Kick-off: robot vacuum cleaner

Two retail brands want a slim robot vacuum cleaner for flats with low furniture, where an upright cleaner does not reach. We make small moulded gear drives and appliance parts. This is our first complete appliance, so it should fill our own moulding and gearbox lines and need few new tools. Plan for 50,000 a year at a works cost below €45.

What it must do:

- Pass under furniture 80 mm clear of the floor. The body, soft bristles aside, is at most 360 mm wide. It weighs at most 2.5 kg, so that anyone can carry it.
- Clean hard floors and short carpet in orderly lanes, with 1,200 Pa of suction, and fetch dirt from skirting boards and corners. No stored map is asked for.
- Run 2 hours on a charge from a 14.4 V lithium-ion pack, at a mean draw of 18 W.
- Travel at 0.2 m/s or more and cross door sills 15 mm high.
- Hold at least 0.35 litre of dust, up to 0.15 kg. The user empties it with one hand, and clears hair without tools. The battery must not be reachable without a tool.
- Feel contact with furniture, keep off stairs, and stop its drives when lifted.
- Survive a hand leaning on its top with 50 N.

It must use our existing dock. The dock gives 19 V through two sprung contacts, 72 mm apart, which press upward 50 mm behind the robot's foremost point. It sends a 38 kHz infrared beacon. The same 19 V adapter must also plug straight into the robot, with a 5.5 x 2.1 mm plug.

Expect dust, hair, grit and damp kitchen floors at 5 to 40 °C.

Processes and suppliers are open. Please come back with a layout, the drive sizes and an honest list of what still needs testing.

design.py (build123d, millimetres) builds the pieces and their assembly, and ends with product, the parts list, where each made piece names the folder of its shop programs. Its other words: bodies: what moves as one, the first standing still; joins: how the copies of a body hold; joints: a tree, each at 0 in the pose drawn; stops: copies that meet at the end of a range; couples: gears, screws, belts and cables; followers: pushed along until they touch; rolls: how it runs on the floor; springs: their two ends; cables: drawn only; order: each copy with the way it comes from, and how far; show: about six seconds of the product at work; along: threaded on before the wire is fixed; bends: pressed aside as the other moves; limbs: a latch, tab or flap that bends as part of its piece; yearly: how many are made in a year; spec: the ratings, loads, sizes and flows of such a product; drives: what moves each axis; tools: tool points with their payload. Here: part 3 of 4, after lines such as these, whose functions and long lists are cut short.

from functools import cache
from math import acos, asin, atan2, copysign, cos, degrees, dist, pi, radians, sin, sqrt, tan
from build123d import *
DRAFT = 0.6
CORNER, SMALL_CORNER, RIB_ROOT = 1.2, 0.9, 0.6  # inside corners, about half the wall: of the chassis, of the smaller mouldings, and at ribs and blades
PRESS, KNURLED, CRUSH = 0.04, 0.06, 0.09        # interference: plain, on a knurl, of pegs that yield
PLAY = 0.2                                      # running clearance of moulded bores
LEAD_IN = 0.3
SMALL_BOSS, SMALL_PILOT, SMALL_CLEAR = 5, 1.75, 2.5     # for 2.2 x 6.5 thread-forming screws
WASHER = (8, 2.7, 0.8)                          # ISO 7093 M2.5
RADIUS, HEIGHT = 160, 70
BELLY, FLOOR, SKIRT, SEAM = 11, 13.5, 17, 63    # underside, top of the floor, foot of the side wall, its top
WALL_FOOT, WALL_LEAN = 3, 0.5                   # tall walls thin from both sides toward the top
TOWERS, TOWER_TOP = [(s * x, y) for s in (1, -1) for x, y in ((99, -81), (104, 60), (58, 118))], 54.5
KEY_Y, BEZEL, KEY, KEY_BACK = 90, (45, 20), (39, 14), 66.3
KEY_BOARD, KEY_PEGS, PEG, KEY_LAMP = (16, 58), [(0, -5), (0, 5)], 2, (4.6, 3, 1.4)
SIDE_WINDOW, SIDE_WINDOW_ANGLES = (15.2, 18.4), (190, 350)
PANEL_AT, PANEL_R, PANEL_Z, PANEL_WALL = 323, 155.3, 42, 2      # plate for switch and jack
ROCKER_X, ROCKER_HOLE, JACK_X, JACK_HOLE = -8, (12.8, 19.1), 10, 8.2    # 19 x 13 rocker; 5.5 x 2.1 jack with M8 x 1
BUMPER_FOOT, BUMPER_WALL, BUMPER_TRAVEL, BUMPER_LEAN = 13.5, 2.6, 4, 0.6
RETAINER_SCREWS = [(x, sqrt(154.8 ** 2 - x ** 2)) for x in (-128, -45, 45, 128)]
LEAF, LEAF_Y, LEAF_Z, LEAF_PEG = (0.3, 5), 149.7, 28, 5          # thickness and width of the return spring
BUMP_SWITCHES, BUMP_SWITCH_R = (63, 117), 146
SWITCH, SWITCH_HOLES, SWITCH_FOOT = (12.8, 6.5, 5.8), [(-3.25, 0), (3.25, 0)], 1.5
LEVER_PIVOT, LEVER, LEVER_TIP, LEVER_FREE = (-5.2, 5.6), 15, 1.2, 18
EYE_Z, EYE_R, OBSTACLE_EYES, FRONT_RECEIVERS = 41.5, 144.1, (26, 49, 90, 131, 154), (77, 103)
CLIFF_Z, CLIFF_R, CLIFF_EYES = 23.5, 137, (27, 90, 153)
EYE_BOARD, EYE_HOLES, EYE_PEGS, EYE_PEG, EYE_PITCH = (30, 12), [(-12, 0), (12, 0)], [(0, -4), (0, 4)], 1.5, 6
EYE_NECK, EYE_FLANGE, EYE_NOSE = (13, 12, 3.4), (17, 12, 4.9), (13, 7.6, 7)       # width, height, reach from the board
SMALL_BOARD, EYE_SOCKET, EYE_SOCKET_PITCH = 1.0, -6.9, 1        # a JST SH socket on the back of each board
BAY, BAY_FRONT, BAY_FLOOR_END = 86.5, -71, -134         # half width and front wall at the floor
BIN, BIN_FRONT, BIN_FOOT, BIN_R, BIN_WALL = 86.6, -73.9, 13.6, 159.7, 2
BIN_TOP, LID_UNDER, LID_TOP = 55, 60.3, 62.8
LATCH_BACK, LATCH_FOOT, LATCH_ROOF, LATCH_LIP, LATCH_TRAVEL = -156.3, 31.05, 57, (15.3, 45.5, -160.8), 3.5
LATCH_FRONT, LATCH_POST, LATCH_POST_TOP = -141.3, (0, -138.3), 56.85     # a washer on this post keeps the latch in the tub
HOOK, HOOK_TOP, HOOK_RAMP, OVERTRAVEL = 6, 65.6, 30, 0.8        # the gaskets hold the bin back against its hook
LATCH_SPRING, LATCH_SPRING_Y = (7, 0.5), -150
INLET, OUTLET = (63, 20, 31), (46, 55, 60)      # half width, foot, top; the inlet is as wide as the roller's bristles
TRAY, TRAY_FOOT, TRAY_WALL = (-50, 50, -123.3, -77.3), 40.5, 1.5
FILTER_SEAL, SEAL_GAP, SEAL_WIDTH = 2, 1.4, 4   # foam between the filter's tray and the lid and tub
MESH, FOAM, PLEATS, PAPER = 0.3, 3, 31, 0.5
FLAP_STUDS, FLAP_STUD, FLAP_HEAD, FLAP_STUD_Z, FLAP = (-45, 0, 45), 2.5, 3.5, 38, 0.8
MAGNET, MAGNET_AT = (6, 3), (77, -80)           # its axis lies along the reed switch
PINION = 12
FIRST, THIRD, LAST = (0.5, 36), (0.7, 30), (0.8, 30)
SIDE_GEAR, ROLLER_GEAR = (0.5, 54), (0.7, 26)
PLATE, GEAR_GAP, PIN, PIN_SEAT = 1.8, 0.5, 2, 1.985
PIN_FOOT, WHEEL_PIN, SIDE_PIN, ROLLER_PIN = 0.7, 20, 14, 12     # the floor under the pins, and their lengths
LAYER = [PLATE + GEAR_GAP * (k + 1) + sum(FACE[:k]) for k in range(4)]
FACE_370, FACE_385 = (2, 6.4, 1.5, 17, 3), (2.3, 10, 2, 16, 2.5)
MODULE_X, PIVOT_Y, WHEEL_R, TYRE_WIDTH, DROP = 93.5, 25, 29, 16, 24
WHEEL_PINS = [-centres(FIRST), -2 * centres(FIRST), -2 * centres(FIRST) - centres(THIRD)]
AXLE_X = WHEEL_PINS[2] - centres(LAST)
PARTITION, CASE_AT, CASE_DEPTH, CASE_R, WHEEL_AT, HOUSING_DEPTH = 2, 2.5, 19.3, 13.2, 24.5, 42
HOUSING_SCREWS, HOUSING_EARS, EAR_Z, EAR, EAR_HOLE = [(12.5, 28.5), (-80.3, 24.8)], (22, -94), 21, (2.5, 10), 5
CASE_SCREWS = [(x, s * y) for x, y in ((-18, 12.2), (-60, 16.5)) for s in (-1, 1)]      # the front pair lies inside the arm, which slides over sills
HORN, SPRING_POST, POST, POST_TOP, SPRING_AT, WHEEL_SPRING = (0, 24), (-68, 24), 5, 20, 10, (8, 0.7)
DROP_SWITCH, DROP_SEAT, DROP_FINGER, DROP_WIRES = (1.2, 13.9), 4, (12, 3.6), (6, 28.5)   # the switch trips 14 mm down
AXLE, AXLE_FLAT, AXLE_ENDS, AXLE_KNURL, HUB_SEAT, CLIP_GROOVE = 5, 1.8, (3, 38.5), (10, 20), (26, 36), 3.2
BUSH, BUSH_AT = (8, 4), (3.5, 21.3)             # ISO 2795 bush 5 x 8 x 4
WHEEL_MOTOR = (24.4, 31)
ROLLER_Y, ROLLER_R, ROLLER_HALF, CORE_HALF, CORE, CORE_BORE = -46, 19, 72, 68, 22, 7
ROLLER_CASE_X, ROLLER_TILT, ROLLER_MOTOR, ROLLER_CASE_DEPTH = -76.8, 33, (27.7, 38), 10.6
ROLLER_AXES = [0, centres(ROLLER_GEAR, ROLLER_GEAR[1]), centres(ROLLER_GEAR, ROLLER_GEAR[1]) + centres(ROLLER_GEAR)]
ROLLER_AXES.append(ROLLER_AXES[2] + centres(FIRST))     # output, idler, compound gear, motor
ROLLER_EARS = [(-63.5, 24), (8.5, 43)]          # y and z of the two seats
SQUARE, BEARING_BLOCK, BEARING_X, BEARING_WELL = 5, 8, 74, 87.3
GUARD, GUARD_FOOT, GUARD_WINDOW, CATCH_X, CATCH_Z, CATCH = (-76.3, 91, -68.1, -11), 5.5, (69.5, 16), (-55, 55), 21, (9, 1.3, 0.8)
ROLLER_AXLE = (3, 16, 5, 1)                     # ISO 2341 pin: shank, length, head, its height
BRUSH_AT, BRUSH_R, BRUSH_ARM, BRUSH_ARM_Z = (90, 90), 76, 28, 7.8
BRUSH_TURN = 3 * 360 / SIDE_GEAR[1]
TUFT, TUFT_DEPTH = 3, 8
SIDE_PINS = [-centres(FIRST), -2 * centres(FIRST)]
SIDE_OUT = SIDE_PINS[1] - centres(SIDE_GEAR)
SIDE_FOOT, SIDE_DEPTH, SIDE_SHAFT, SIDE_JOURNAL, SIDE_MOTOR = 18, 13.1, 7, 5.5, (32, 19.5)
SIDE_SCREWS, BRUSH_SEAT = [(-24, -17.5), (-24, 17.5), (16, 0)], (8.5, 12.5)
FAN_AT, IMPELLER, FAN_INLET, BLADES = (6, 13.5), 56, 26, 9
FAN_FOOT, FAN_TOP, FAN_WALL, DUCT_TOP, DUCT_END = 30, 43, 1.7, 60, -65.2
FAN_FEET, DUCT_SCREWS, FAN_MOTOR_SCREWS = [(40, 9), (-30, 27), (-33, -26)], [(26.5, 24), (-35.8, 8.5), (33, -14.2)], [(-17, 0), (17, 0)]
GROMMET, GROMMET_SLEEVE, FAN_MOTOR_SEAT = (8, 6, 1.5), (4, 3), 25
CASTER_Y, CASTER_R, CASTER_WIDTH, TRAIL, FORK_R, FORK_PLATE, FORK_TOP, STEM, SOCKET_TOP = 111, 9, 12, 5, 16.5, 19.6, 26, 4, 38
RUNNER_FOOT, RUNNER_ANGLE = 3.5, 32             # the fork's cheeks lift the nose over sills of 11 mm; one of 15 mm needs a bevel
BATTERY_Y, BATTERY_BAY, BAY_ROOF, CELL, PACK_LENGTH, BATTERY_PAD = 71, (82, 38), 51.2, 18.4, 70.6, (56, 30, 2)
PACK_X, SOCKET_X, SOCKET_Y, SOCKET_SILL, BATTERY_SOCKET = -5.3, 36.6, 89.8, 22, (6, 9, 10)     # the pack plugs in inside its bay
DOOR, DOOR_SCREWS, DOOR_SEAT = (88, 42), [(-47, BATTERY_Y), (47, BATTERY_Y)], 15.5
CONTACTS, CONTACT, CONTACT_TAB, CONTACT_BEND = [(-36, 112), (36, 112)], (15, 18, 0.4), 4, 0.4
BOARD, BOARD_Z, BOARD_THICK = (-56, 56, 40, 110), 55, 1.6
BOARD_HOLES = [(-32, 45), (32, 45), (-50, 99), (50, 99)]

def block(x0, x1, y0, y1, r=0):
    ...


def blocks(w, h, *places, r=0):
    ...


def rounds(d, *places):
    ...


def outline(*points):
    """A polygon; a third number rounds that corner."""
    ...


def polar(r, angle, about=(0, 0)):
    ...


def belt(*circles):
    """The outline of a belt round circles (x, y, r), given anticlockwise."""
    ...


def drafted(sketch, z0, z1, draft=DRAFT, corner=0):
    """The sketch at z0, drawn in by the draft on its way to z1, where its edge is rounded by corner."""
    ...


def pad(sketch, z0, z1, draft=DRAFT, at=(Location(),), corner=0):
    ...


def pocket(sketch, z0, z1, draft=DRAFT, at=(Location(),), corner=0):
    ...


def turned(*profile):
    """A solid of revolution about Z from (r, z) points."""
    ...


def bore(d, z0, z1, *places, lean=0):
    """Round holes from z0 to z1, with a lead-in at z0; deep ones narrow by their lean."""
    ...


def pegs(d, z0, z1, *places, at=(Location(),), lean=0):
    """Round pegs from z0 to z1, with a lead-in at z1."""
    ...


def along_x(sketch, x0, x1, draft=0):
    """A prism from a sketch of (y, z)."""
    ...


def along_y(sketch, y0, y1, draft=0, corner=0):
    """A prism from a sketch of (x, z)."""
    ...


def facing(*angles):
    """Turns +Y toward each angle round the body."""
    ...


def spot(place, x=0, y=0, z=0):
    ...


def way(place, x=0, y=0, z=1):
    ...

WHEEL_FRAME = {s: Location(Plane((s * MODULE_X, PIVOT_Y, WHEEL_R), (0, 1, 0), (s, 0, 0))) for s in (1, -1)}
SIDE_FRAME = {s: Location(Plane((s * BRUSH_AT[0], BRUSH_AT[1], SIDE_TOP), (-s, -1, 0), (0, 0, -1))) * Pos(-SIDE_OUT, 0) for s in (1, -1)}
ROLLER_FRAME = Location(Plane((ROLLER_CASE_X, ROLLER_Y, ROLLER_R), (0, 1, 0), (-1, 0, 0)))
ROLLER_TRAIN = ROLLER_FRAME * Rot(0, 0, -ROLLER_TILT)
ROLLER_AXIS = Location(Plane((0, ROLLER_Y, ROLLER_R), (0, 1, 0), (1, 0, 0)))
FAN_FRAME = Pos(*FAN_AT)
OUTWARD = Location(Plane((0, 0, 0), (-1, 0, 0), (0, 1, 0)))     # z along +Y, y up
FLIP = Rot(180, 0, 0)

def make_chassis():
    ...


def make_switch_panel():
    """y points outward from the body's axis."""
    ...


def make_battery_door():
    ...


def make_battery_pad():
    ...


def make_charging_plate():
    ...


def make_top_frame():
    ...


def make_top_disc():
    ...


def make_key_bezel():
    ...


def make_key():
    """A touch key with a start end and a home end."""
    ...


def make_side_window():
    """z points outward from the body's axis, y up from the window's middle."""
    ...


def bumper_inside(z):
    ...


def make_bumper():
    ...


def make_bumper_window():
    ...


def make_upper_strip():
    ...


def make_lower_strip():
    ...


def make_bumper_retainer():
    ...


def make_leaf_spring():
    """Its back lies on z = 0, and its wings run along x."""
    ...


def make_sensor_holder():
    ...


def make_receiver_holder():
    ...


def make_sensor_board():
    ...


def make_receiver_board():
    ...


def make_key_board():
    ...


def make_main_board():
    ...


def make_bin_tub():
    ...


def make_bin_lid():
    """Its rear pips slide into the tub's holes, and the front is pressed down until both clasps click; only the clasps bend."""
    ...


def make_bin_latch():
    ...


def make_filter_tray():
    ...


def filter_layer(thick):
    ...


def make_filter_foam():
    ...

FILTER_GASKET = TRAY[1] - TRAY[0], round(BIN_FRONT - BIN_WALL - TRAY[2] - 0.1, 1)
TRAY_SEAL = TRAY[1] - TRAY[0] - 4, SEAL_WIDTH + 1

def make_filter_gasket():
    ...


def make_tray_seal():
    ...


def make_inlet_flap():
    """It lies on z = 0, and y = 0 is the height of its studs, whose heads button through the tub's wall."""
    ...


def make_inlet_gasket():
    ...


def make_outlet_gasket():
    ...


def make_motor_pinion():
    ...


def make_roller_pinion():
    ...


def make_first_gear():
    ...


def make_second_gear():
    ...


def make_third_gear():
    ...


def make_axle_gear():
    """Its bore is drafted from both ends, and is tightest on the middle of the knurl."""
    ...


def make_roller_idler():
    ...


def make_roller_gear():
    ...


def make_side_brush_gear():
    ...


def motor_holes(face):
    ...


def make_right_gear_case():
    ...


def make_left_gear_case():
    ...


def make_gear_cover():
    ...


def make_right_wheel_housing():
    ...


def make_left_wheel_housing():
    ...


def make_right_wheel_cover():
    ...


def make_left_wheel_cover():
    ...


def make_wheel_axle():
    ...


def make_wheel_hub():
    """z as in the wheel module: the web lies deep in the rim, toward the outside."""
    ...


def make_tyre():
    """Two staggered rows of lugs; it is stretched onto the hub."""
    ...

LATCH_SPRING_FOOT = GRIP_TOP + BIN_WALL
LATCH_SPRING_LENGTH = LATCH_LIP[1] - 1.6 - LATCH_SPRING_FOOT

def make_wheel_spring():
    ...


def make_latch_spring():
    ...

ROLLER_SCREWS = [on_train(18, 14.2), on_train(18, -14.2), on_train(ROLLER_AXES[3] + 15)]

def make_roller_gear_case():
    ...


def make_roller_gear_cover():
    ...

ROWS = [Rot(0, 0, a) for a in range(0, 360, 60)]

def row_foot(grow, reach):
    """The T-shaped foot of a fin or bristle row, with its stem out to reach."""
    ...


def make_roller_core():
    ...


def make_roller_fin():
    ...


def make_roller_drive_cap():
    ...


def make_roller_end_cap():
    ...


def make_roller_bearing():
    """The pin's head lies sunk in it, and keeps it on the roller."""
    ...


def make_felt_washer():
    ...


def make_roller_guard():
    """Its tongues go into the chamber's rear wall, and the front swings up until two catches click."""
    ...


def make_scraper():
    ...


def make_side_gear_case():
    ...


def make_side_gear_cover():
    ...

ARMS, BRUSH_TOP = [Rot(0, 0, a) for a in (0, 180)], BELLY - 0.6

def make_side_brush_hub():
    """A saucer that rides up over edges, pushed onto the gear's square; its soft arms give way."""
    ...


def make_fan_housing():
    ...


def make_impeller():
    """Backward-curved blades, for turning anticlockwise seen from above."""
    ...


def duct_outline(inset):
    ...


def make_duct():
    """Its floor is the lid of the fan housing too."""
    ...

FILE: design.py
def make_duct_cover():
    y = DUCT_END - FAN_AT[1]
    with BuildPart() as part:
        pad(duct_outline(0.1), DUCT_TOP, DUCT_TOP + 2.4)
        tongue = drafted(duct_outline(1.9), DUCT_TOP, DUCT_TOP - 1.5, 0) - drafted(duct_outline(2.9), DUCT_TOP, DUCT_TOP - 1.5, 0)
        add(tongue & drafted(block(-BAY, BAY, y + 8, BAY), DUCT_TOP, DUCT_TOP - 1.5, 0))
    return part.part


# Caster, about its stem
def make_caster_fork():
    cheek, skirt = CASTER_WIDTH / 2 + 0.55, BELLY + 0.5
    with BuildPart() as part:
        add(turned((0, FORK_PLATE), (FORK_R - 2, FORK_PLATE, SMALL_CORNER), (FORK_R - 1.8, skirt), (FORK_R, skirt), (FORK_R - 0.15, FORK_PLATE + 1), (FORK_R - 1.2, FORK_PLATE + 2),
                   (4.2, FORK_PLATE + 2, SMALL_CORNER), (4.1, FORK_TOP), (0, FORK_TOP)))
        runner = outline((-TRAIL - 5, FORK_PLATE + 1), (-TRAIL - 3, RUNNER_FOOT), (0, RUNNER_FOOT), (FORK_R, RUNNER_FOOT + FORK_R * tan(radians(RUNNER_ANGLE))), (FORK_R, FORK_PLATE + 1))
        side = along_x(runner, -FORK_R, FORK_R) & drafted(rounds(2 * FORK_R - 1.4), FORK_PLATE + 1, 0)
        section = outline((cheek - 2, FORK_PLATE + 0.5), (cheek - 2, FORK_PLATE), (cheek - 0.1, FORK_PLATE, RIB_ROOT), (cheek + 0.1, 0), (cheek + 2.9, 0),
                          (cheek + 3.1, FORK_PLATE, RIB_ROOT), (cheek + 5, FORK_PLATE), (cheek + 5, FORK_PLATE + 0.5))
        right = side & along_y(section, -FORK_R, FORK_R)
        add([right, right.mirror(Plane.YZ)])
        add(along_x(rounds(PIN - PRESS, (-TRAIL, CASTER_R)), -cheek - 4, cheek + 4), mode=Mode.SUBTRACT)
        bore(STEM - PRESS, FORK_PLATE, FORK_TOP)
    return part.part


def make_caster_roller():
    half = CASTER_WIDTH / 2
    with BuildPart() as part:
        with BuildSketch(Plane.XZ):
            with BuildLine():
                ThreePointArc((CASTER_R - 1, -half), (CASTER_R, 0), (CASTER_R - 1, half))
                Polyline((CASTER_R - 1, half), (0, half), (0, -half), (CASTER_R - 1, -half))
            make_face()
        revolve(axis=Axis.Z)
        add([turned((3, s * half), (CASTER_R - 2.8, s * half), (CASTER_R - 3, s), (3.2, s)) for s in (1, -1)], mode=Mode.SUBTRACT)
        bore(PIN + PLAY, -half, half)
    return part.part


STEM_HEAD, STEM_GROOVE, STEM_TOP = (6.5, 1.2), (SOCKET_TOP + 0.2, SOCKET_TOP + 0.9), SOCKET_TOP + 2.6


def make_caster_stem():
    r, (head, high), (z0, z1) = STEM / 2, STEM_HEAD, STEM_GROOVE
    with BuildPart() as part:
        add(turned((0, FORK_PLATE - high), (head / 2, FORK_PLATE - high), (head / 2, FORK_PLATE), (r, FORK_PLATE), (r, z0), (CLIP_GROOVE / 2, z0),
                   (CLIP_GROOVE / 2, z1), (r, z1), (r, STEM_TOP - LEAD_IN), (r - LEAD_IN, STEM_TOP), (0, STEM_TOP)))
    return part.part


# Bought parts
def pan_screw(d, length, head, high, point):
    with BuildPart() as part:
        add(turned((0, -length), (d / 2 - point * 0.4, -length), (d / 2, point - length), (d / 2, 0), (head / 2, 0), (head / 2, high * 0.55), (head / 3, high), (0, high)))
        pocket(blocks(d, d / 4), high, high * 0.4, 0, at=[Rot(0, 0, a) for a in (0, 90)])
    return part.part


def dowel(d, length):
    with BuildPart() as part:
        add(turned((0, 0), (d / 2 - 0.2, 0), (d / 2, 0.2), (d / 2, length - 0.2), (d / 2 - 0.2, length), (0, length)))
    return part.part


def headed_pin(d, length, head, high):
    with BuildPart() as part:
        add(turned((0, -length), (d / 2 - 0.3, -length), (d / 2, 0.5 - length), (d / 2, 0), (head / 2, 0), (head / 2, high), (0, high)))
    return part.part


def e_clip():
    with BuildPart() as part:
        add(turned((CLIP_GROOVE / 2, 0), (3.5, 0), (3.5, 0.6), (CLIP_GROOVE / 2, 0.6)))
        pocket(block(0, 4, -1.35, 1.35), 0, 0.6, 0)
    return part.part


def bush():
    with BuildPart() as part:
        add(turned((AXLE / 2 + 0.02, 0), (BUSH[0] / 2 - LEAD_IN, 0), (BUSH[0] / 2, LEAD_IN), (BUSH[0] / 2, BUSH[1] - LEAD_IN), (BUSH[0] / 2 - LEAD_IN, BUSH[1]), (AXLE / 2 + 0.02, BUSH[1])))
    return part.part


def motor_tags(size):
    return [(5 - size[0] / 2, 4), (5 - size[0] / 2, -4)]


def can_motor(size, encoder=False, face=FACE_370):
    """The face is at z = 0 and the can behind it; two tags, or the Hall board on them, stand on its back."""
    (d, length), (shaft, boss, high, _, thread) = size, face
    with BuildPart() as part:
        add(turned((0, -length), (d / 2, -length), (d / 2, -0.8), (d / 2 - 0.8, 0), (boss / 2, 0), (boss / 2, high), (0, high)))
        pad(blocks(2, 0.5, *motor_tags(size)), -length, -length - 2, 0)
        if encoder:
            pad(rounds(d - 1), -length - 2, -length - 3.6, 0)
        pocket(rounds(shaft + 0.06), high, -length - 4, 0)
        pocket(rounds(thread, *motor_holes(face)), 0, -4, 0)
    return part.part


def motor_rotor(size, encoder=False, face=FACE_370):
    length = size[1]
    with BuildPart() as part:
        pegs(face[0], -length - 6.5 * encoder, 6.5)
        if encoder:
            pad(rounds(14), -length - 4.2, -length - 6.8, 0)
    return part.part


def fan_stator():
    """Flange with the driver, bearing tube and windings; z = 0 is the flange's seat."""
    with BuildPart() as part:
        pad(belt(*[(x, y, 3.5) for x, y in FAN_MOTOR_SCREWS]), 0, -1.6, 0)
        pad(rounds(29), 0, -1.6, 0)
        pad(rounds(22), -1.6, -7.5, 0)
        pegs(8, 0, FAN_FOOT + PLATE - FAN_MOTOR_SEAT)
        pocket(rounds(3.06), -8, 8, 0)
        pocket(rounds(SMALL_CLEAR, *FAN_MOTOR_SCREWS), 0, -1.6, 0)
    return part.part


def fan_rotor():
    with BuildPart() as part:
        add(turned((0, -9.2), (13.5, -9.2), (13.5, -2.2), (11.4, -2.2), (11.4, -8), (1.5, -8), (1.5, 14.7), (1.2, 15), (0, 15)))
    return part.part


def grommet():
    (d, waist, flange), r = GROMMET, GROMMET_SLEEVE[0] / 2
    with BuildPart() as part:
        add(turned((r, -flange), (d / 2, -flange), (d / 2, 0), (waist / 2, 0), (waist / 2, PLATE), (d / 2, PLATE), (d / 2, PLATE + flange), (r, PLATE + flange)))
    return part.part


def ring(outer, hole, high):
    with BuildPart() as part:
        pad(rounds(outer), 0, high, 0)
        pocket(rounds(hole), 0, high, 0)
    return part.part


def battery_socket():
    """Its mouth is at y = 0 and faces -y."""
    w, long, high = BATTERY_SOCKET
    with BuildPart() as part:
        add(along_y(blocks(w, high), 0, long))
        add(along_y(blocks(w - 1.6, high - 1.6), 0, 6), mode=Mode.SUBTRACT)
    return part.part


def battery_plug():
    w, _, high = BATTERY_SOCKET
    with BuildPart() as part:
        add([along_y(blocks(w - 0.4, high), -6, 0), along_y(blocks(w - 1.6 + PRESS, high - 1.6 + PRESS), 0, 5.5)])
    return part.part


def microswitch():
    length, high, thick = SWITCH
    with BuildPart() as part:
        pad(block(-length / 2, length / 2, -SWITCH_FOOT, high - SWITCH_FOOT), 0, thick, 0)
        pad(blocks(0.9, 3.5, *[(x, -SWITCH_FOOT - 1.75) for x in (-5.08, 0, 5.08)]), thick / 2 - 0.25, thick / 2 + 0.25, 0)
        for z in (0, thick - 0.8):
            pad(rounds(2.2, LEVER_PIVOT), z, z + 0.8, 0)
        pocket(rounds(PEG, *SWITCH_HOLES), 0, thick, 0)
    return part.part


def switch_lever():
    with BuildPart() as part:
        pad(block(0, LEVER, -0.15, 0.15), 0.9, SWITCH[2] - 0.9, 0)
        pad(rounds(1.1), 0.85, SWITCH[2] - 0.85, 0)
        pad(rounds(2 * LEVER_TIP, (LEVER, 0)), 0.9, SWITCH[2] - 0.9, 0)
    return part.part


def rocker_switch():
    with BuildPart() as part:
        pad(blocks(19, 12.7), 0, -11, 0)
        pad(blocks(21, 15, r=0.8), 0, 2, 0)
        add(along_y(outline((-8.3, 2), (8.3, 2), (8.3, 5.1), (0, 3.1), (-8.3, 3.1)), -5, 5))
        pad(blocks(0.8, 4.8, (-3.5, 0), (3.5, 0)), -11, -17.1, 0)
    return part.part


def jack():
    with BuildPart() as part:
        add(turned((0, -13), (3.25, -13), (3.25, -8), (4, -8), (4, 0), (5, 0), (5, 2), (2.85, 2), (2.85, -7), (1, -7), (1, 1), (0, 1)))
    return part.part


def jack_nut():
    with BuildPart() as part:
        pad(outline(*(polar(6.5 / cos(pi / 6), a) for a in range(30, 390, 60))), 0, 4, 0)
        pocket(rounds(8), 0, 4, 0)
    return part.part


def battery_pack():
    """Four 18650 cells in a sleeve, along x."""
    with BuildPart() as part:
        add(along_x(block(-CELL - 0.1, CELL + 0.1, 0, 2 * CELL, CELL / 2), -PACK_LENGTH / 2, PACK_LENGTH / 2))
    return part.part


def bristle_row():
    with BuildPart() as part:
        pad(row_foot(0, CORE / 2 + 0.5), 0.1 - CORE_HALF, CORE_HALF - 0.1, 0)
        tuft = along_y(outline((CORE / 2, -1.8), (ROLLER_R - 0.05, -2.6), (ROLLER_R - 0.05, 2.6), (CORE / 2, 1.8)), -0.75, 0.75)
        add([tuft.moved(Pos(0, 0, 6 * k)) for k in range(-10, 11)])
    return part.part


def bristle_tuft():
    """A bundle that fans out and droops to the floor."""
    with BuildPart() as part:
        add(along_x(rounds(TUFT, (0, BRUSH_ARM_Z)), BRUSH_ARM - TUFT_DEPTH + 1, BRUSH_ARM + 2))
        sections = [Plane.YZ.offset(x) * blocks(w, h, (0, z)) for x, w, h, z in ((BRUSH_ARM + 1, 2.8, 2.4, BRUSH_ARM_Z), (BRUSH_R, 8, 1, 0.55))]
        loft(sections, ruled=True)
    return part.part


def pleated_filter():
    x0, x1, y0, y1 = TRAY
    half, deep, high = (x1 - x0) / 2 - TRAY_WALL - 2, (y1 - y0) / 2 - TRAY_WALL - 2, BIN_TOP - TRAY_FOOT - TRAY_WALL - MESH - FOAM
    rise = PAPER * high / (half / PLEATS)
    with BuildPart() as part:
        add(filter_layer(high))
        pocket(blocks(2 * half - 2, 2 * deep), 0, high, 0)
        fold = [(-half + half * k / PLEATS, 0.1 + (high - rise / 2 - 0.2) * (k % 2)) for k in range(2 * PLEATS + 1)]
        add(along_y(outline(*fold, *((x, z + rise / 2) for x, z in fold[::-1])), -deep, deep))
    return part.part


def plain(sketch, high):
    with BuildPart() as part:
        pad(sketch, 0, high, 0)
    return part.part


# Places. Of each pair, except at the side windows, the first is the right one.
SIDES = {1: "right", -1: "left"}
BUMP_LEVER = degrees(asin(((bumper_inside(SEAM - 0.9) - LEVER_TIP) ** 2 - LEVER ** 2 - (reach := dist((0, -BUMP_SWITCH_R), LEVER_PIVOT)) ** 2) / (2 * LEVER * reach))
                     - asin(LEVER_PIVOT[0] / reach))
DROP_FACE = HOUSING_DEPTH - DROP_SEAT

SWITCHES = [(WHEEL_FRAME[1] * Pos(*DROP_SWITCH, DROP_FACE) * FLIP, LEVER_FREE),
            (WHEEL_FRAME[-1] * Pos(DROP_SWITCH[0], -DROP_SWITCH[1], DROP_FACE - SWITCH[2]), LEVER_FREE),
            *((f * Pos(0, BUMP_SWITCH_R, SEAM - SWITCH[2]), BUMP_LEVER) for f in facing(*BUMP_SWITCHES))]
CASES = [WHEEL_FRAME[s] * Pos(0, 0, CASE_AT) for s in SIDES]
AXLES = [WHEEL_FRAME[s] * Pos(AXLE_X, 0) for s in SIDES]
SPRING_KEEPERS = [WHEEL_FRAME[s] * Pos(x, s * y, POST_TOP) for s in SIDES for x, y in (SPRING_POST, HORN)]
SIDE_CASES = [SIDE_FRAME[s] for s in SIDES]
ROLLER_MOTOR_AT = ROLLER_TRAIN * Pos(ROLLER_AXES[3], 0)
ROLLER_CAN = ROLLER_MOTOR_AT * Rot(0, 0, 180)
MOTORS = [*CASES, *SIDE_CASES]
BRUSHES = [Pos(s * BRUSH_AT[0], BRUSH_AT[1]) * Rot(0, 0, 90 + s * (45 - BRUSH_TURN)) for s in SIDES]
WALL_EYES = [f * Pos(0, EYE_R, EYE_Z) * OUTWARD for f in facing(*OBSTACLE_EYES)]
CLIFFS = [f * Pos(0, CLIFF_R, CLIFF_Z) * FLIP for f in facing(*CLIFF_EYES)]
WINDOWS = [f * Pos(0, 0, SEAM - SIDE_WINDOW[1] / 2) * OUTWARD for f in facing(*SIDE_WINDOW_ANGLES)]
RECEIVERS = [*(f * Pos(0, EYE_R, EYE_Z) * OUTWARD for f in facing(*FRONT_RECEIVERS)), *(w * Pos(0, 0, RADIUS - WALL_FOOT + 0.7 - EYE_NOSE[2]) for w in WINDOWS)]
PANEL = facing(PANEL_AT)[0] * Pos(0, PANEL_R, PANEL_Z) * OUTWARD
ROCKER, JACK = PANEL * Pos(-ROCKER_X, 0) * Rot(0, 0, 90), PANEL * Pos(-JACK_X, 0)
CASTER, FAN_MOTOR = Pos(0, CASTER_Y), FAN_FRAME * Pos(0, 0, FAN_MOTOR_SEAT)
BAY_REAR_FACE = Pos(0, BAY_FRONT, FLOOR) * Rot(90 - DRAFT, 0, 0)       # z out of the face, y up
BAY_FORE_FACE = Pos(0, BAY_FRONT + 3, BELLY + 1) * Rot(DRAFT, 0, 0) * OUTWARD
TUB_INSIDE = Pos(0, BIN_FRONT - BIN_WALL, BIN_TOP) * Rot(90 - DRAFT, 0, 0)
REED = BAY_FORE_FACE * Pos(-MAGNET_AT[0], LID_UNDER - MAGNET[0] / 2 - BELLY - 1)
FILTER = Pos(0, (TRAY[2] + TRAY[3]) / 2, TRAY_FOOT + TRAY_WALL)
BATTERY_MOUTH = Pos(SOCKET_X, SOCKET_Y, SOCKET_SILL + BATTERY_SOCKET[2] / 2)
FAN_RPM = 16000

if __name__ == "__main__":
    screw, small_screw, motor_screw = pan_screw(2.9, 9.5, 5.5, 2.4, 2.3), pan_screw(2.2, 6.5, 4.2, 1.8, 1.8), pan_screw(3, 5, 5.6, 2.4, 0.4)
    fan_screw, switch_screw, washer, sleeve = pan_screw(2.9, 13, 5.5, 2.4, 2.3), pan_screw(1.8, 10, 3.4, 1.5, 1.4), ring(*WASHER), ring(*GROMMET_SLEEVE, PLATE + 2 * GROMMET[2])
    pinion, first_gear, second_gear, third_gear, axle_gear = make_motor_pinion(), make_first_gear(), make_second_gear(), make_third_gear(), make_axle_gear()
    gear_cover, axle, hub, tyre, spring = make_gear_cover(), make_wheel_axle(), make_wheel_hub(), make_tyre(), make_wheel_spring()
    side_case, side_cover, side_gear, brush_hub, tuft = make_side_gear_case(), make_side_gear_cover(), make_side_brush_gear(), make_side_brush_hub(), bristle_tuft()
    holder, sensor_board, receiver_holder, receiver_board = make_sensor_holder(), make_sensor_board(), make_receiver_holder(), make_receiver_board()
    long_pin, side_pin, roller_pin, clip, bearing, mount = dowel(PIN, WHEEL_PIN), dowel(PIN, SIDE_PIN), dowel(PIN, ROLLER_PIN), e_clip(), bush(), grommet()
    switch, lever, fin, bristles, roller_screw = microswitch(), switch_lever(), make_roller_fin(), bristle_row(), pan_screw(2.5, 5, 5, 2.1, 0.4)
    window, contact, outlet_gasket = make_side_window(), make_charging_plate(), make_outlet_gasket()
    wheel_motor, wheel_rotor, side_motor, side_rotor = can_motor(WHEEL_MOTOR, True), motor_rotor(WHEEL_MOTOR, True), can_motor(SIDE_MOTOR), motor_rotor(SIDE_MOTOR)
    assembly = Compound(children=[
        Pos() * make_chassis(),  # Chassis-1
        Pos() * make_top_frame(),  # Top frame-1
        Pos() * make_top_disc(),  # Top disc-1
        Pos(0, KEY_Y) * make_key_bezel(),  # Key bezel-1
        Pos(0, KEY_Y) * make_key(),  # Key-1
        Pos(0, KEY_Y, KEY_BACK) * Rot(0, 180, 0) * make_key_board(),  # Key board-1
        *[w * window for w in WINDOWS],  # Side window
        *[Pos(x, y, TOWER_TOP - 2.5) * FLIP * screw for x, y in TOWERS],  # Frame screw
        Pos() * make_bumper(),  # Bumper-1
        Pos() * make_bumper_window(),  # Bumper window-1
        Pos() * make_upper_strip(),  # Upper strip-1
        Pos() * make_lower_strip(),  # Lower strip-1
        Pos() * make_bumper_retainer(),  # Bumper retainer-1
        *[Pos(x, y, BUMPER_FOOT - 1.3) * FLIP * small_screw for x, y in RETAINER_SCREWS],  # Retainer screw
        Pos(0, LEAF_Y, LEAF_Z) * OUTWARD * make_leaf_spring(),  # Leaf spring-1
        Pos(0, LEAF_Y + LEAF[0], LEAF_Z) * OUTWARD * small_screw,  # Leaf screw-1
        *[place * switch for place, _ in SWITCHES],  # Microswitch
        *[place * Pos(*LEVER_PIVOT) * Rot(0, 0, angle) * lever for place, angle in SWITCHES],  # Microswitch lever
        *[WHEEL_FRAME[s] * Pos(DROP_SWITCH[0] + SWITCH_HOLES[1][0], s * DROP_SWITCH[1], DROP_FACE - SWITCH[2]) * FLIP * switch_screw for s in SIDES],  # Drop switch screw
        WHEEL_FRAME[1] * make_right_wheel_housing(),  # Right wheel housing-1
        WHEEL_FRAME[-1] * make_left_wheel_housing(),  # Left wheel housing-1
        WHEEL_FRAME[1] * Pos(0, 0, HOUSING_DEPTH) * make_right_wheel_cover(),  # Right wheel cover-1
        WHEEL_FRAME[-1] * Pos(0, 0, HOUSING_DEPTH) * make_left_wheel_cover(),  # Left wheel cover-1
        *[WHEEL_FRAME[s] * Pos(x, s * y, HOUSING_DEPTH + 2) * small_screw for s in SIDES for x, y in HOUSING_SCREWS],  # Wheel cover screw
        *[Pos(s * (MODULE_X + EAR_HOLE), PIVOT_Y + x, EAR_Z + EAR[0]) * screw for s in SIDES for x in HOUSING_EARS],  # Wheel module screw
        CASES[0] * make_right_gear_case(),  # Right gear case-1
        CASES[1] * make_left_gear_case(),  # Left gear case-1
        *[c * gear_cover for c in CASES],  # Gear cover
        *[c * Pos(x, y, CASE_DEPTH + PLATE) * small_screw for c in CASES for x, y in CASE_SCREWS],  # Gear cover screw
        *[c * wheel_motor for c in CASES],  # Wheel motor
        *[c * wheel_rotor for c in CASES],  # Wheel motor rotor
        *[m * Pos(x, y, PLATE) * motor_screw for m in MOTORS for x, y in motor_holes(FACE_370)],  # Motor screw
        *[m * Pos(0, 0, LAYER[0] - 0.3) * pinion for m in MOTORS],  # Motor pinion
        *[c * Pos(x, 0, PIN_FOOT) * long_pin for c in CASES for x in WHEEL_PINS],  # Wheel gear pin
        *[c * Pos(WHEEL_PINS[0], 0, LAYER[0]) * first_gear for c in CASES],  # First gear
        *[c * Pos(WHEEL_PINS[1], 0, LAYER[1]) * second_gear for c in CASES],  # Second gear
        *[c * Pos(WHEEL_PINS[2], 0, LAYER[2]) * third_gear for c in CASES],  # Third gear
        *[c * Pos(AXLE_X, 0, LAYER[3]) * axle_gear for c in CASES],  # Axle gear
        *[a * axle for a in AXLES],  # Wheel axle
        *[a * Pos(0, 0, z) * bearing for a in AXLES for z in BUSH_AT],  # Axle bush
        *[a * hub for a in AXLES],  # Wheel hub
        *[a * tyre for a in AXLES],  # Tyre
        *[a * Pos(0, 0, HUB_SEAT[1] + 0.15) * clip for a in AXLES],  # Wheel clip
        *[WHEEL_FRAME[s] * Pos(SPRING_POST[0] - POST / 2, s * SPRING_POST[1], SPRING_AT) * Rot(0, 90, 0) * spring for s in SIDES],  # Wheel spring
        *[k * washer for k in SPRING_KEEPERS],  # Keeper washer
        *[k * Pos(0, 0, WASHER[2]) * small_screw for k in SPRING_KEEPERS],  # Keeper screw
        *[c * side_case for c in SIDE_CASES],  # Side gear case
        *[c * side_cover for c in SIDE_CASES],  # Side gear cover
        *[c * side_motor for c in SIDE_CASES],  # Side brush motor
        *[c * side_rotor for c in SIDE_CASES],  # Side brush motor rotor
        *[c * Pos(x, 0, PIN_FOOT) * side_pin for c in SIDE_CASES for x in SIDE_PINS],  # Side gear pin
        *[c * Pos(x, 0, z) * first_gear for c in SIDE_CASES for x, z in zip(SIDE_PINS, LAYER)],  # First gear
        *[SIDE_FRAME[s] * Pos(SIDE_OUT, 0, LAYER[2]) * Rot(0, 0, s * BRUSH_TURN) * side_gear for s in SIDES],  # Side brush gear
        *[c * Pos(x, y, SIDE_DEPTH + PLATE + 2) * screw for c in SIDE_CASES for x, y in SIDE_SCREWS],  # Side drive screw
        *[b * brush_hub for b in BRUSHES],  # Side brush hub
        *[b * arm * tuft for b in BRUSHES for arm in ARMS],  # Side brush tuft
        ROLLER_FRAME * make_roller_gear_case(),  # Roller gear case-1
        ROLLER_FRAME * make_roller_gear_cover(),  # Roller gear cover-1
        *[ROLLER_FRAME * Pos(x, y, ROLLER_CASE_DEPTH + PLATE) * small_screw for x, y in ROLLER_SCREWS],  # Roller cover screw
        *[Pos(ROLLER_CASE_X - EAR_HOLE, y, z + EAR[0]) * screw for y, z in ROLLER_EARS],  # Roller drive screw
        ROLLER_CAN * can_motor(ROLLER_MOTOR, face=FACE_385),  # Roller motor-1
        ROLLER_MOTOR_AT * motor_rotor(ROLLER_MOTOR, face=FACE_385),  # Roller motor rotor-1
        *[ROLLER_MOTOR_AT * Pos(x, y, PLATE) * roller_screw for x, y in motor_holes(FACE_385)],  # Roller motor screw
        ROLLER_MOTOR_AT * Pos(0, 0, LAYER[0] - 0.1) * make_roller_pinion(),  # Roller pinion-1
        *[ROLLER_TRAIN * Pos(x, 0, PIN_FOOT) * roller_pin for x in ROLLER_AXES[1:3]],  # Roller gear pin
        ROLLER_TRAIN * Pos(ROLLER_AXES[2], 0, LAYER[0]) * second_gear,  # Second gear-3
        ROLLER_TRAIN * Pos(ROLLER_AXES[1], 0, LAYER[1]) * make_roller_idler(),  # Roller idler-1
        ROLLER_TRAIN * Pos(0, 0, LAYER[1]) * make_roller_gear(),  # Roller gear-1
        ROLLER_AXIS * Rot(0, 0, ROLLER_TILT) * make_roller_core(),  # Roller core-1
        *[ROLLER_AXIS * Rot(0, 0, ROLLER_TILT) * row * fin for row in ROWS[::2]],  # Roller fin
        *[ROLLER_AXIS * Rot(0, 0, ROLLER_TILT) * row * bristles for row in ROWS[1::2]],  # Roller bristles
        ROLLER_AXIS * Rot(0, 0, ROLLER_TILT) * FLIP * Pos(0, 0, CORE_HALF) * make_roller_drive_cap(),  # Roller drive cap-1
        ROLLER_AXIS * Rot(0, 0, ROLLER_TILT) * Pos(0, 0, CORE_HALF) * make_roller_end_cap(),  # Roller end cap-1
        ROLLER_AXIS * Pos(0, 0, BEARING_X + BEARING_BLOCK - ROLLER_AXLE[3] - 0.4) * headed_pin(*ROLLER_AXLE),  # Roller pin-1
        ROLLER_AXIS * Pos(0, 0, ROLLER_HALF) * make_felt_washer(),  # Felt washer-1
        ROLLER_AXIS * Pos(0, 0, BEARING_X) * make_roller_bearing(),  # Roller bearing-1
        Pos() * make_roller_guard(),  # Roller guard-1
        Location(Plane((0, ROLLER_Y - GUARD_WINDOW[1], GUARD_FOOT), (0, 1, 0), (1, 0, 0))) * make_scraper(),  # Scraper-1
        FAN_FRAME * make_fan_housing(),  # Fan housing-1
        FAN_FRAME * make_impeller(),  # Impeller-1
        FAN_MOTOR * fan_stator(),  # Fan motor-1
        FAN_MOTOR * fan_rotor(),  # Fan motor rotor-1
        *[FAN_MOTOR * Pos(x, y, -1.6) * FLIP * small_screw for x, y in FAN_MOTOR_SCREWS],  # Fan motor screw
        *[FAN_FRAME * Pos(x, y, FAN_FOOT) * mount for x, y in FAN_FEET],  # Fan grommet
        *[FAN_FRAME * Pos(x, y, FAN_FOOT - GROMMET[2]) * sleeve for x, y in FAN_FEET],  # Fan sleeve
        *[FAN_FRAME * Pos(x, y, FAN_FOOT + PLATE + GROMMET[2]) * fan_screw for x, y in FAN_FEET],  # Fan screw
        FAN_FRAME * make_duct(),  # Duct-1
        FAN_FRAME * make_duct_cover(),  # Duct cover-1
        *[FAN_FRAME * Pos(x, y, FAN_TOP + PLATE) * small_screw for x, y in DUCT_SCREWS],  # Duct screw
        BAY_REAR_FACE * Pos(0, sum(INLET[1:]) / 2 - FLOOR) * make_inlet_gasket(),  # Inlet gasket-1
        BAY_REAR_FACE * Pos(0, sum(OUTLET[1:]) / 2 - FLOOR) * outlet_gasket,  # Outlet gasket-1
        BAY_FORE_FACE * Pos(0, sum(OUTLET[1:]) / 2 - BELLY - 1) * outlet_gasket,  # Outlet gasket-2
        Pos() * make_bin_tub(),  # Bin tub-1
        Pos() * make_bin_lid(),  # Bin lid-1
        Pos() * make_bin_latch(),  # Bin latch-1
        Pos(0, LATCH_SPRING_Y, LATCH_SPRING_FOOT) * make_latch_spring(),  # Latch spring-1
        Pos(*LATCH_POST, LATCH_POST_TOP) * washer,  # Keeper washer-5
        Pos(*LATCH_POST, LATCH_POST_TOP + WASHER[2]) * small_screw,  # Keeper screw-5
        Pos() * make_filter_tray(),  # Filter tray-1
        Pos(0, TRAY[3], BIN_TOP) * Rot(-DRAFT, 0, 0) * Pos(0, 0, -TRAY_SEAL[1] / 2) * OUTWARD * make_tray_seal(),  # Tray seal-1
        Pos(0, TRAY[2] + FILTER_GASKET[1] / 2, BIN_TOP + SEAL_GAP - FILTER_SEAL) * make_filter_gasket(),  # Filter gasket-1
        FILTER * filter_layer(MESH),  # Filter mesh-1
        FILTER * Pos(0, 0, MESH) * make_filter_foam(),  # Filter foam-1
        FILTER * Pos(0, 0, MESH + FOAM) * pleated_filter(),  # HEPA filter-1
        TUB_INSIDE * Pos(0, FLAP_STUD_Z - BIN_TOP) * make_inlet_flap(),  # Inlet flap-1
        Pos(MAGNET_AT[0] - MAGNET[1] / 2, MAGNET_AT[1], LID_UNDER - MAGNET[0] / 2) * Rot(0, 90, 0) * plain(rounds(MAGNET[0]), MAGNET[1]),  # Bin magnet-1
        REED * plain(blocks(16, 5, r=0.5), 4),  # Reed switch-1
        CASTER * make_caster_fork(),  # Caster fork-1
        CASTER * make_caster_stem(),  # Caster stem-1
        CASTER * Pos(0, 0, STEM_GROOVE[0] + 0.05) * Rot(0, 0, 180) * clip,  # Caster clip-1
        CASTER * Pos(0, -TRAIL, CASTER_R) * Rot(0, 90, 0) * make_caster_roller(),  # Caster roller-1
        CASTER * Pos(-WHEEL_PIN / 2, -TRAIL, CASTER_R) * Rot(0, 90, 0) * long_pin,  # Caster pin-1
        Pos(PACK_X, BATTERY_Y, BELLY + 2) * battery_pack(),  # Battery-1
        BATTERY_MOUTH * battery_socket(),  # Battery socket-1
        BATTERY_MOUTH * battery_plug(),  # Battery plug-1
        Pos(PACK_X, BATTERY_Y, BAY_ROOF) * FLIP * make_battery_pad(),  # Battery pad-1
        Pos() * make_battery_door(),  # Battery door-1
        *[Pos(x, y, DOOR_SEAT - 2) * FLIP * screw for x, y in DOOR_SCREWS],  # Door screw
        *[Pos(x, y, BELLY) * contact for x, y in CONTACTS],  # Charging plate
        facing(PANEL_AT)[0] * make_switch_panel(),  # Switch panel-1
        ROCKER * rocker_switch(),  # Power switch-1
        JACK * jack(),  # Charging jack-1
        JACK * Pos(0, 0, -PANEL_WALL - 4) * jack_nut(),  # Jack nut-1
        Pos(0, 0, BOARD_Z) * make_main_board(),  # Main board-1
        *[Pos(x, y, BOARD_Z + BOARD_THICK) * screw for x, y in BOARD_HOLES],  # Board screw
        *[p * holder for p in WALL_EYES + CLIFFS],  # Sensor holder
        *[p * Pos(0, 0, -SMALL_BOARD) * sensor_board for p in WALL_EYES + CLIFFS],  # Sensor board
        *[p * Pos(x, y, -SMALL_BOARD) * FLIP * small_screw for p in CLIFFS for x, y in EYE_HOLES],  # Cliff sensor screw
        *[p * receiver_holder for p in RECEIVERS],  # Receiver holder
        *[p * Pos(0, 0, -SMALL_BOARD) * receiver_board for p in RECEIVERS],  # Receiver board
    ])


# The product
UP, DOWN, FORE, AFT, RIGHT, LEFT = (0, 0, 1), (0, 0, -1), (0, 1, 0), (0, -1, 0), (1, 0, 0), (-1, 0, 0)
SLATE, BLACK, ORANGE, WHITE, SMOKE = "#5c6b7c paint", "black plastic", "#ffb545 plastic", "#ecece4 plastic", "#141418 plastic"


def made(material, finish, *names, **more):
    return {n: {"folder": n.lower().replace(" ", "_"), "material": material, "finish": finish, **more} for n in names}


def bought(what, *names, **more):
    return {n: {"bought": what, **more} for n in names}


def motor(name, what, grams, shaft=1, face=FACE_370, pitch=0.5):
    holes = [{"male": False, "d": face[4], "pitch": pitch, "from": [x, y, 0], "to": [x, y, -4]} for x, y in motor_holes(face)]
    return {**bought(what, name, finish="zinc steel", material="steel", grams=grams, threads=holes),
            **bought(what, name + " rotor", finish="steel", material="steel", grams=shaft)}


def many(name, count, first=1):
    return [f"{name}-{k}" for k in range(first, first + count)]


def put(copies, comes=None, travel=80, **more):
    step = {"put": [copies] if isinstance(copies, str) else copies, **more}
    return {**step, "from": comes, "travel": travel} if comes else step


def group(name, *steps):
    return {"group": name, "steps": list(steps)}


def hinge(name, on, place, **more):
    return {"name": name, "type": "hinge", "on": on, "moves": name, "at": spot(place), "axis": way(place), **more}


def mesh(follows, drive, teeth_following, teeth_driving, *between):
    return {"follows": follows, "drive": drive, "ratio": -teeth_driving / teeth_following, "between": list(between)}


def times(direction, k):
    return [k * v for v in direction]


def motor_steps(k, name, n, out):
    return [put([f"{name}-{n}", f"{name} rotor-{n}"], times(out, -1), 30), put(many("Motor screw", 2, 2 * k - 1), out, 30), put(f"Motor pinion-{k}", out, 30)]


bodies = {"chassis": ["Chassis-1"],
          "bumper": ["Bumper-1", "Bumper window-1", "Upper strip-1", "Lower strip-1", "Bumper retainer-1", *many("Retainer screw", 4)],
          "bin": ["Bin tub-1", "Bin lid-1", "Latch spring-1", "Filter tray-1", "Filter mesh-1", "Filter foam-1", "HEPA filter-1", "Inlet flap-1", "Bin magnet-1",
                  "Filter gasket-1", "Tray seal-1", "Keeper washer-5", "Keeper screw-5"],
          "latch": ["Bin latch-1"],
          "caster": ["Caster fork-1", "Caster stem-1", "Caster clip-1", "Caster pin-1"], "caster roller": ["Caster roller-1"],
          "fan": ["Impeller-1", "Fan motor rotor-1"],
          "roller": ["Roller core-1", "Roller gear-1", *many("Roller fin", 3), *many("Roller bristles", 3), "Roller drive cap-1", "Roller end cap-1", "Roller pin-1", "Felt washer-1"],
          "roller idler": ["Roller idler-1"], "roller first gear": ["Second gear-3"], "roller rotor": ["Roller motor rotor-1", "Roller pinion-1"]}
joints = [{"name": "bumper", "type": "slide", "on": "chassis", "moves": "bumper", "at": [0, RADIUS - 5, EYE_Z], "axis": AFT, "range": [0, BUMPER_TRAVEL]},
          {"name": "bin", "type": "slide", "on": "chassis", "moves": "bin", "at": [0, -110, 35], "axis": AFT, "range": [-OVERTRAVEL, 100], "comes_out": True,
           "after": {"latch": LATCH_TRAVEL}, "holds_by": ["Bin latch-1", "Top frame-1"]},
          {"name": "latch", "type": "slide", "on": "bin", "moves": "latch", "at": [0, LATCH_SPRING_Y, 45], "axis": DOWN, "range": [0, LATCH_TRAVEL]},
          hinge("caster", "chassis", CASTER * Pos(0, 0, FORK_TOP + 6)), hinge("caster roller", "caster", CASTER * Pos(0, -TRAIL, CASTER_R) * Rot(0, -90, 0)),
          hinge("fan", "chassis", FAN_MOTOR),
          hinge("roller", "chassis", ROLLER_TRAIN * Pos(0, 0, 3)), hinge("roller idler", "chassis", ROLLER_TRAIN * Pos(ROLLER_AXES[1], 0, LAYER[1] + 2)),
          hinge("roller first gear", "chassis", ROLLER_TRAIN * Pos(ROLLER_AXES[2], 0, LAYER[1])), hinge("roller rotor", "chassis", ROLLER_MOTOR_AT)]
couples = [mesh("roller idler", "roller", ROLLER_GEAR[1], ROLLER_GEAR[1], "Roller idler-1", "Roller gear-1"),
           mesh("roller first gear", "roller idler", PINION, ROLLER_GEAR[1], "Second gear-3", "Roller idler-1"),
           mesh("roller rotor", "roller first gear", PINION, FIRST[1], "Roller pinion-1", "Second gear-3")]
drives = [{"joint": "roller", "by": ["Roller motor-1", "Roller motor rotor-1"], "rated": 0.033, "peak": 0.1, "speed": 7200},
          {"joint": "fan", "by": ["Fan motor-1", "Fan motor rotor-1"], "rated": 0.007, "peak": 0.015, "speed": 6 * FAN_RPM}]
stops = [{"joint": "bumper", "at": 0, "between": ["Bumper-1", "Top frame-1"]}, {"joint": "bumper", "at": BUMPER_TRAVEL, "between": ["Bumper-1", "Top frame-1"]},
         {"joint": "latch", "at": 0, "between": ["Bin latch-1", "Keeper washer-5"]}, {"joint": "latch", "at": LATCH_TRAVEL, "between": ["Bin latch-1", "Bin tub-1"]},
         {"joint": "bin", "at": -OVERTRAVEL, "between": ["Bin tub-1", "Chassis-1"]}]
springs = [{"copy": "Latch spring-1", "from": ["bin", [0, LATCH_SPRING_Y, LATCH_SPRING_FOOT]], "to": ["latch", [0, LATCH_SPRING_Y, LATCH_SPRING_FOOT + LATCH_SPRING_LENGTH]]}]
joins = [["Key bezel-1", "Top disc-1", "glue"], ["Key-1", "Key bezel-1", "glue"], ["Key board-1", "Key-1", "glue"], ["Top disc-1", "Top frame-1", "snap"],
         ["Bumper window-1", "Bumper-1", "glue"], ["Upper strip-1", "Bumper-1", "glue"], ["Lower strip-1", "Bumper-1", "glue"],
         ["Bin lid-1", "Bin tub-1", "snap"], ["Inlet flap-1", "Bin tub-1", "snap"], ["Bin magnet-1", "Bin lid-1", "glue"], ["Filter mesh-1", "Filter tray-1", "glue"],
         ["Filter gasket-1", "Bin lid-1", "glue"], ["Tray seal-1", "Filter tray-1", "glue"],
         ["Battery plug-1", "Battery socket-1", "press"],       # a friction lock that a finger undoes
         ["Caster stem-1", "Caster fork-1", "press"], ["Caster pin-1", "Caster fork-1", "press"],
         ["Impeller-1", "Fan motor rotor-1", "press"], ["Duct cover-1", "Duct-1", "weld"],
         *([g, "Fan housing-1", "press"] for g in many("Fan grommet", 3)),      # buttoned in by their flanges
         *([c, "Chassis-1", "glue"] for c in ("Inlet gasket-1", *many("Outlet gasket", 2), "Battery pad-1", "Battery socket-1", "Reed switch-1", *many("Side window", 2))),
         ["Power switch-1", "Switch panel-1", "snap"], *([c, "Chassis-1", "crimp"] for c in many("Charging plate", 2)),      # two tabs folded over the floor
         ["Roller drive cap-1", "Roller core-1", "glue"], ["Roller end cap-1", "Roller core-1", "glue"], ["Roller pin-1", "Roller end cap-1", "glue"],
         ["Scraper-1", "Roller guard-1", "glue"], ["Roller guard-1", "Chassis-1", "snap"],
         ["Roller pinion-1", "Roller motor rotor-1", "press"], *([p, "Roller gear case-1", "press"] for p in many("Roller gear pin", 2)), ["Roller gear pin-2", "Roller gear cover-1", "press"],
         *([f"Sensor board-{k}", f"Sensor holder-{k}", "glue"] for k in range(1, 9)), *([f"Receiver board-{k}", f"Receiver holder-{k}", "glue"] for k in range(1, 5)),
         ["Receiver holder-3", "Side window-1", "glue"], ["Receiver holder-4", "Side window-2", "glue"],
         ["Microswitch-3", "Top frame-1", "press"], ["Microswitch-4", "Top frame-1", "press"]]
followers, module_steps, side_drive_steps, brush_steps = [], [], [], []

for n, (s, side) in enumerate(SIDES.items(), 1):
    frame, case_at, side_at, out = WHEEL_FRAME[s], CASES[n - 1], SIDE_FRAME[s], (s, 0, 0)
    case, housing, cover = (f"{side.title()} {name}-1" for name in ("gear case", "wheel housing", "wheel cover"))
    arm, wheel, brush = f"{side} suspension", f"{side} wheel", f"{side} side brush"
    gears, pins, bushes = [f"{g} gear-{n}" for g in ("First", "Second", "Third")], many("Wheel gear pin", 3, 3 * n - 2), many("Axle bush", 2, 2 * n - 1)
    side_gears, side_pins, tufts = many("First gear", 2, 2 * n + 1), many("Side gear pin", 2, 2 * n - 1), many("Side brush tuft", 2, 2 * n - 1)
    ahead = Rot(180 * (s > 0), 0, 0)            # turns a hinge's axis to the left, so that positive drives forward
    bodies[arm] = [case, f"Gear cover-{n}", f"Wheel motor-{n}", *pins, *bushes, *many("Gear cover screw", 4, 4 * n - 3), *many("Motor screw", 2, 2 * n - 1),
                   f"Keeper washer-{2 * n}", f"Keeper screw-{2 * n}"]
    bodies[wheel] = [f"{name}-{n}" for name in ("Wheel hub", "Tyre", "Wheel axle", "Axle gear", "Wheel clip")]
    bodies[f"{wheel} rotor"] = [f"Wheel motor rotor-{n}", f"Motor pinion-{n}"]
    bodies[brush] = [f"Side brush hub-{n}", f"Side brush gear-{n}", *tufts]
    bodies[f"{brush} rotor"] = [f"Side brush motor rotor-{n}", f"Motor pinion-{n + 2}"]
    joints += [hinge(arm, "chassis", frame * Pos(0, 0, 1) * ahead * FLIP, range=[0, DROP], lifted=True), hinge(wheel, arm, AXLES[n - 1] * Pos(0, 0, BUSH_AT[1] + 2) * ahead),
               hinge(f"{wheel} rotor", arm, case_at * ahead),
               hinge(brush, "chassis", side_at * Pos(SIDE_OUT, 0, SIDE_DEPTH + 3) * ahead), hinge(f"{brush} rotor", "chassis", side_at * ahead)]
    for k, (gear, x) in enumerate(zip(gears, WHEEL_PINS), 1):
        bodies[f"{wheel} gear {k}"] = [gear]
        joints.append(hinge(f"{wheel} gear {k}", arm, case_at * Pos(x, 0, LAYER[k]) * ahead))
    for k, (gear, x) in enumerate(zip(side_gears, SIDE_PINS), 1):
        bodies[f"{brush} gear {k}"] = [gear]
        joints.append(hinge(f"{brush} gear {k}", "chassis", side_at * Pos(x, 0, LAYER[k]) * ahead))
    couples += [mesh(f"{wheel} gear 3", wheel, PINION, LAST[1], gears[2], f"Axle gear-{n}"), mesh(f"{wheel} gear 2", f"{wheel} gear 3", PINION, THIRD[1], gears[1], gears[2]),
                mesh(f"{wheel} gear 1", f"{wheel} gear 2", PINION, FIRST[1], gears[0], gears[1]), mesh(f"{wheel} rotor", f"{wheel} gear 1", PINION, FIRST[1], f"Motor pinion-{n}", gears[0]),
                mesh(f"{brush} gear 2", brush, PINION, SIDE_GEAR[1], side_gears[1], f"Side brush gear-{n}"), mesh(f"{brush} gear 1", f"{brush} gear 2", PINION, FIRST[1], *side_gears),
                mesh(f"{brush} rotor", f"{brush} gear 1", PINION, FIRST[1], f"Motor pinion-{n + 2}", side_gears[0])]
    drives += [{"joint": wheel, "by": [f"Wheel motor-{n}", f"Wheel motor rotor-{n}"], "rated": 0.1, "peak": 0.3, "speed": 540},
               {"joint": brush, "by": [f"Side brush motor-{n}", f"Side brush motor rotor-{n}"], "rated": 0.025, "peak": 0.1, "speed": 900}]
    stops += [{"joint": arm, "at": angle, "between": [case, housing]} for angle in (0, DROP)]
    springs.append({"copy": f"Wheel spring-{n}", "from": ["chassis", spot(frame, SPRING_POST[0] - POST / 2, s * SPRING_POST[1], SPRING_AT)],
                    "to": [arm, spot(frame, HORN[0] + POST / 2, s * HORN[1], SPRING_AT)]})
    joins += [*([c, case, "press"] for c in (*pins, bushes[0])), *([c, f"Gear cover-{n}", "press"] for c in (*pins, bushes[1])), [f"Motor pinion-{n}", f"Wheel motor rotor-{n}", "press"],
              [f"Axle gear-{n}", f"Wheel axle-{n}", "press"], [f"Tyre-{n}", f"Wheel hub-{n}", "press"],
              *([p, f"Side gear {half}-{n}", "press"] for p in side_pins for half in ("case", "cover")), [f"Motor pinion-{n + 2}", f"Side brush motor rotor-{n}", "press"],
              [f"Side brush hub-{n}", f"Side brush gear-{n}", "press"], *([t, f"Side brush hub-{n}", "glue"] for t in tufts)]
    for k, name, presser in ((n, f"{side} drop switch", f"Gear cover-{n}"), (n + 2, f"{side} bumper switch", "Bumper-1")):
        place, angle = SWITCHES[k - 1]
        bodies[name] = [f"Microswitch lever-{k}"]
        joints.append(hinge(name, "chassis", place * Pos(*LEVER_PIVOT, SWITCH[2] / 2), range=[-angle, LEVER_FREE - angle]))
        followers.append({"joint": name, "between": [f"Microswitch lever-{k}", presser], "toward": 1})
    module_steps += [
        group(f"{side} axle", put(f"Axle gear-{n}"), put(f"Wheel axle-{n}", out, 30)),
        group(f"{side} gear cover", put(f"Gear cover-{n}"), put(bushes[1], out, 25)),
        group(f"{side} arm", put(case), put(bushes[0], out, 25), *motor_steps(n, "Wheel motor", n, out), put(pins, out, 25), *(put(g, out, 25) for g in gears),
              put(f"@{side} axle", out, 25), put(f"@{side} gear cover", out, 25), put(many("Gear cover screw", 4, 4 * n - 3), out, 25)),
        group(wheel, put(f"Wheel hub-{n}"), put(f"Tyre-{n}", out, 20)),
        group(f"{side} cover", put(cover), put([f"Microswitch-{n}", f"Microswitch lever-{n}"], times(out, -1), 15), put(f"Drop switch screw-{n}", times(out, -1), 15)),
        group(f"{side} module", put(housing), put(f"@{side} arm", out, 85), put(f"Wheel spring-{n}", out, 40),
              *(put(many(f"Keeper {what}", 2, 2 * n - 1), out, 40) for what in ("washer", "screw")),
              put(f"@{wheel}", out, 25), put(f"Wheel clip-{n}", path=[times(AFT, 5.8), times(out, 15)]), put(f"@{side} cover", out, 20), put(many("Wheel cover screw", 2, 2 * n - 1), out, 15)),
        put(f"@{side} module", UP, 60), put(many("Wheel module screw", 2, 2 * n - 1), UP, 55)]
    side_drive_steps += [
        group(f"{side} side drive", put(f"Side gear case-{n}"), *motor_steps(n + 2, "Side brush motor", n, DOWN), put(side_pins, DOWN, 20), *(put(g, DOWN, 20) for g in side_gears),
              put(f"Side brush gear-{n}", DOWN, 20), put(f"Side gear cover-{n}", DOWN, 20)),
        put(f"@{side} side drive", UP, 65), put(many("Side drive screw", 3, 3 * n - 2), DOWN, 20)]
    brush_steps += [group(brush, put(f"Side brush hub-{n}"), *(put(t, way(BRUSHES[n - 1] * a, 1, 0, 0), 15) for t, a in zip(tufts, ARMS))),
                    put(f"@{brush}", DOWN, 15)]


def eye_steps(kind, k, place):
    return group(f"{kind.lower()} {k}", put(f"{kind} board-{k}"), put(f"{kind} holder-{k}", way(place), 10))


order = [
    put("Chassis-1"), put(many("Charging plate", 2), DOWN, 15),
    group("caster", put("Caster fork-1"), put("Caster stem-1", DOWN, 35), put("Caster roller-1", DOWN, 20), put("Caster pin-1", RIGHT, 30)),
    put("@caster", DOWN, 35), put("Caster clip-1", path=[times(RIGHT, 7), times(UP, 35)]),
    group("panel", put("Switch panel-1"), put(["Power switch-1", "Charging jack-1"], way(PANEL), 25), put("Jack nut-1", way(PANEL, 0, 0, -1), 20)), put("@panel", UP, 45),
    *(step for k, place in enumerate(CLIFFS, 6) for step in (eye_steps("Sensor", k, place), put(f"@sensor {k}", UP, 55))), put(many("Cliff sensor screw", 6), UP, 55),
    group("roller drive", put("Roller gear case-1"), put(["Roller motor-1", "Roller motor rotor-1"], RIGHT, 30),
          *(put(c, LEFT, 30) for c in (many("Roller motor screw", 2), "Roller pinion-1", many("Roller gear pin", 2))),
          *(put(c, LEFT, 20) for c in ("Second gear-3", "Roller idler-1", "Roller gear-1", "Roller gear cover-1", many("Roller cover screw", 3)))),
    put("@roller drive", UP, 65), put(many("Roller drive screw", 2), UP, 55), *side_drive_steps,
    group("fan", put("Fan housing-1"), put(["Fan motor-1", "Fan motor rotor-1"], DOWN, 20), put(many("Fan motor screw", 2), DOWN, 20), put("Impeller-1", UP, 20), put(many("Fan grommet", 3), UP, 20), put(many("Fan sleeve", 3), UP, 20)),
    put("@fan", UP, 55), put(many("Fan screw", 3), UP, 45),
    put(["Inlet gasket-1", "Outlet gasket-1"], AFT, 100), put(["Outlet gasket-2", "Reed switch-1"], path=[times(FORE, 5), times(UP, 20)]),
    group("duct", put("Duct-1"), put("Duct cover-1", UP, 10)), put("@duct", UP, 30), put(many("Duct screw", 3), UP, 30),
    *module_steps,
    *(step for k, place in enumerate(WALL_EYES, 1) for step in (eye_steps("Sensor", k, place), put(f"@sensor {k}", UP, 35))),
    *(eye_steps("Receiver", k, place) for k, place in enumerate(RECEIVERS, 1)), put("@receiver 1", UP, 35), put("@receiver 2", UP, 35),
    *(step for k, place in enumerate(WINDOWS, 1) for step in (group(f"window {k}", put(f"Side window-{k}"), put(f"@receiver {k + 2}", way(place, 0, 0, -1), 10)), put(f"@window {k}", UP, 30))),
    put("Battery socket-1", UP, 30), put("Main board-1", UP, 15), put(many("Board screw", 4), UP, 20),
    group("filter", put("Filter tray-1"), put("Tray seal-1", FORE, 10), *(put(c, UP, 20) for c in ("Filter mesh-1", "Filter foam-1", "HEPA filter-1"))),
    group("lid", put("Bin lid-1"), put("Bin magnet-1", DOWN, 15), put("Filter gasket-1", DOWN, 15)),
    group("bin", put("Bin tub-1"), put("Inlet flap-1", path=[times(AFT, 12), times(UP, 45)]), *(put(c, UP, 35) for c in ("Latch spring-1", "Bin latch-1", "Keeper washer-5", "Keeper screw-5", "@filter")),
          put("@lid", turn={"at": [0, -BIN_R, BIN_TOP], "axis": RIGHT, "angle": 0.6}, path=[times(FORE, 1.1), times(UP, 35)])),
    put("@bin", AFT, 100),
    group("top frame", put("Top frame-1"), *(put([f"Microswitch-{k}", f"Microswitch lever-{k}"], DOWN, 20) for k in (3, 4))),
    put("@top frame", UP, 25), put(many("Frame screw", 6), DOWN, 60),
    put("Leaf spring-1", FORE, 15), put("Leaf screw-1", FORE, 15),
    group("bumper", put("Bumper-1"), *(put(c, FORE, 160) for c in ("Bumper window-1", "Upper strip-1", "Lower strip-1"))),
    put("@bumper", path=[times(UP, 2), times(FORE, 160)]), put("Bumper retainer-1", DOWN, 15), put(many("Retainer screw", 4), DOWN, 15),
    group("key", put("Key-1"), put("Key board-1", DOWN, 10)),
    group("top disc", put("Top disc-1"), put("Key bezel-1", UP, 10), put("@key", DOWN, 20)), put("@top disc", UP, 20),
    put("Battery plug-1", path=[times(AFT, 16), times(DOWN, 45)]),      # on the lead of the pack, which lies beside the open bay meanwhile
    *(put(c, DOWN, 55) for c in ("Battery pad-1", "Battery-1", "Battery door-1", many("Door screw", 2))),
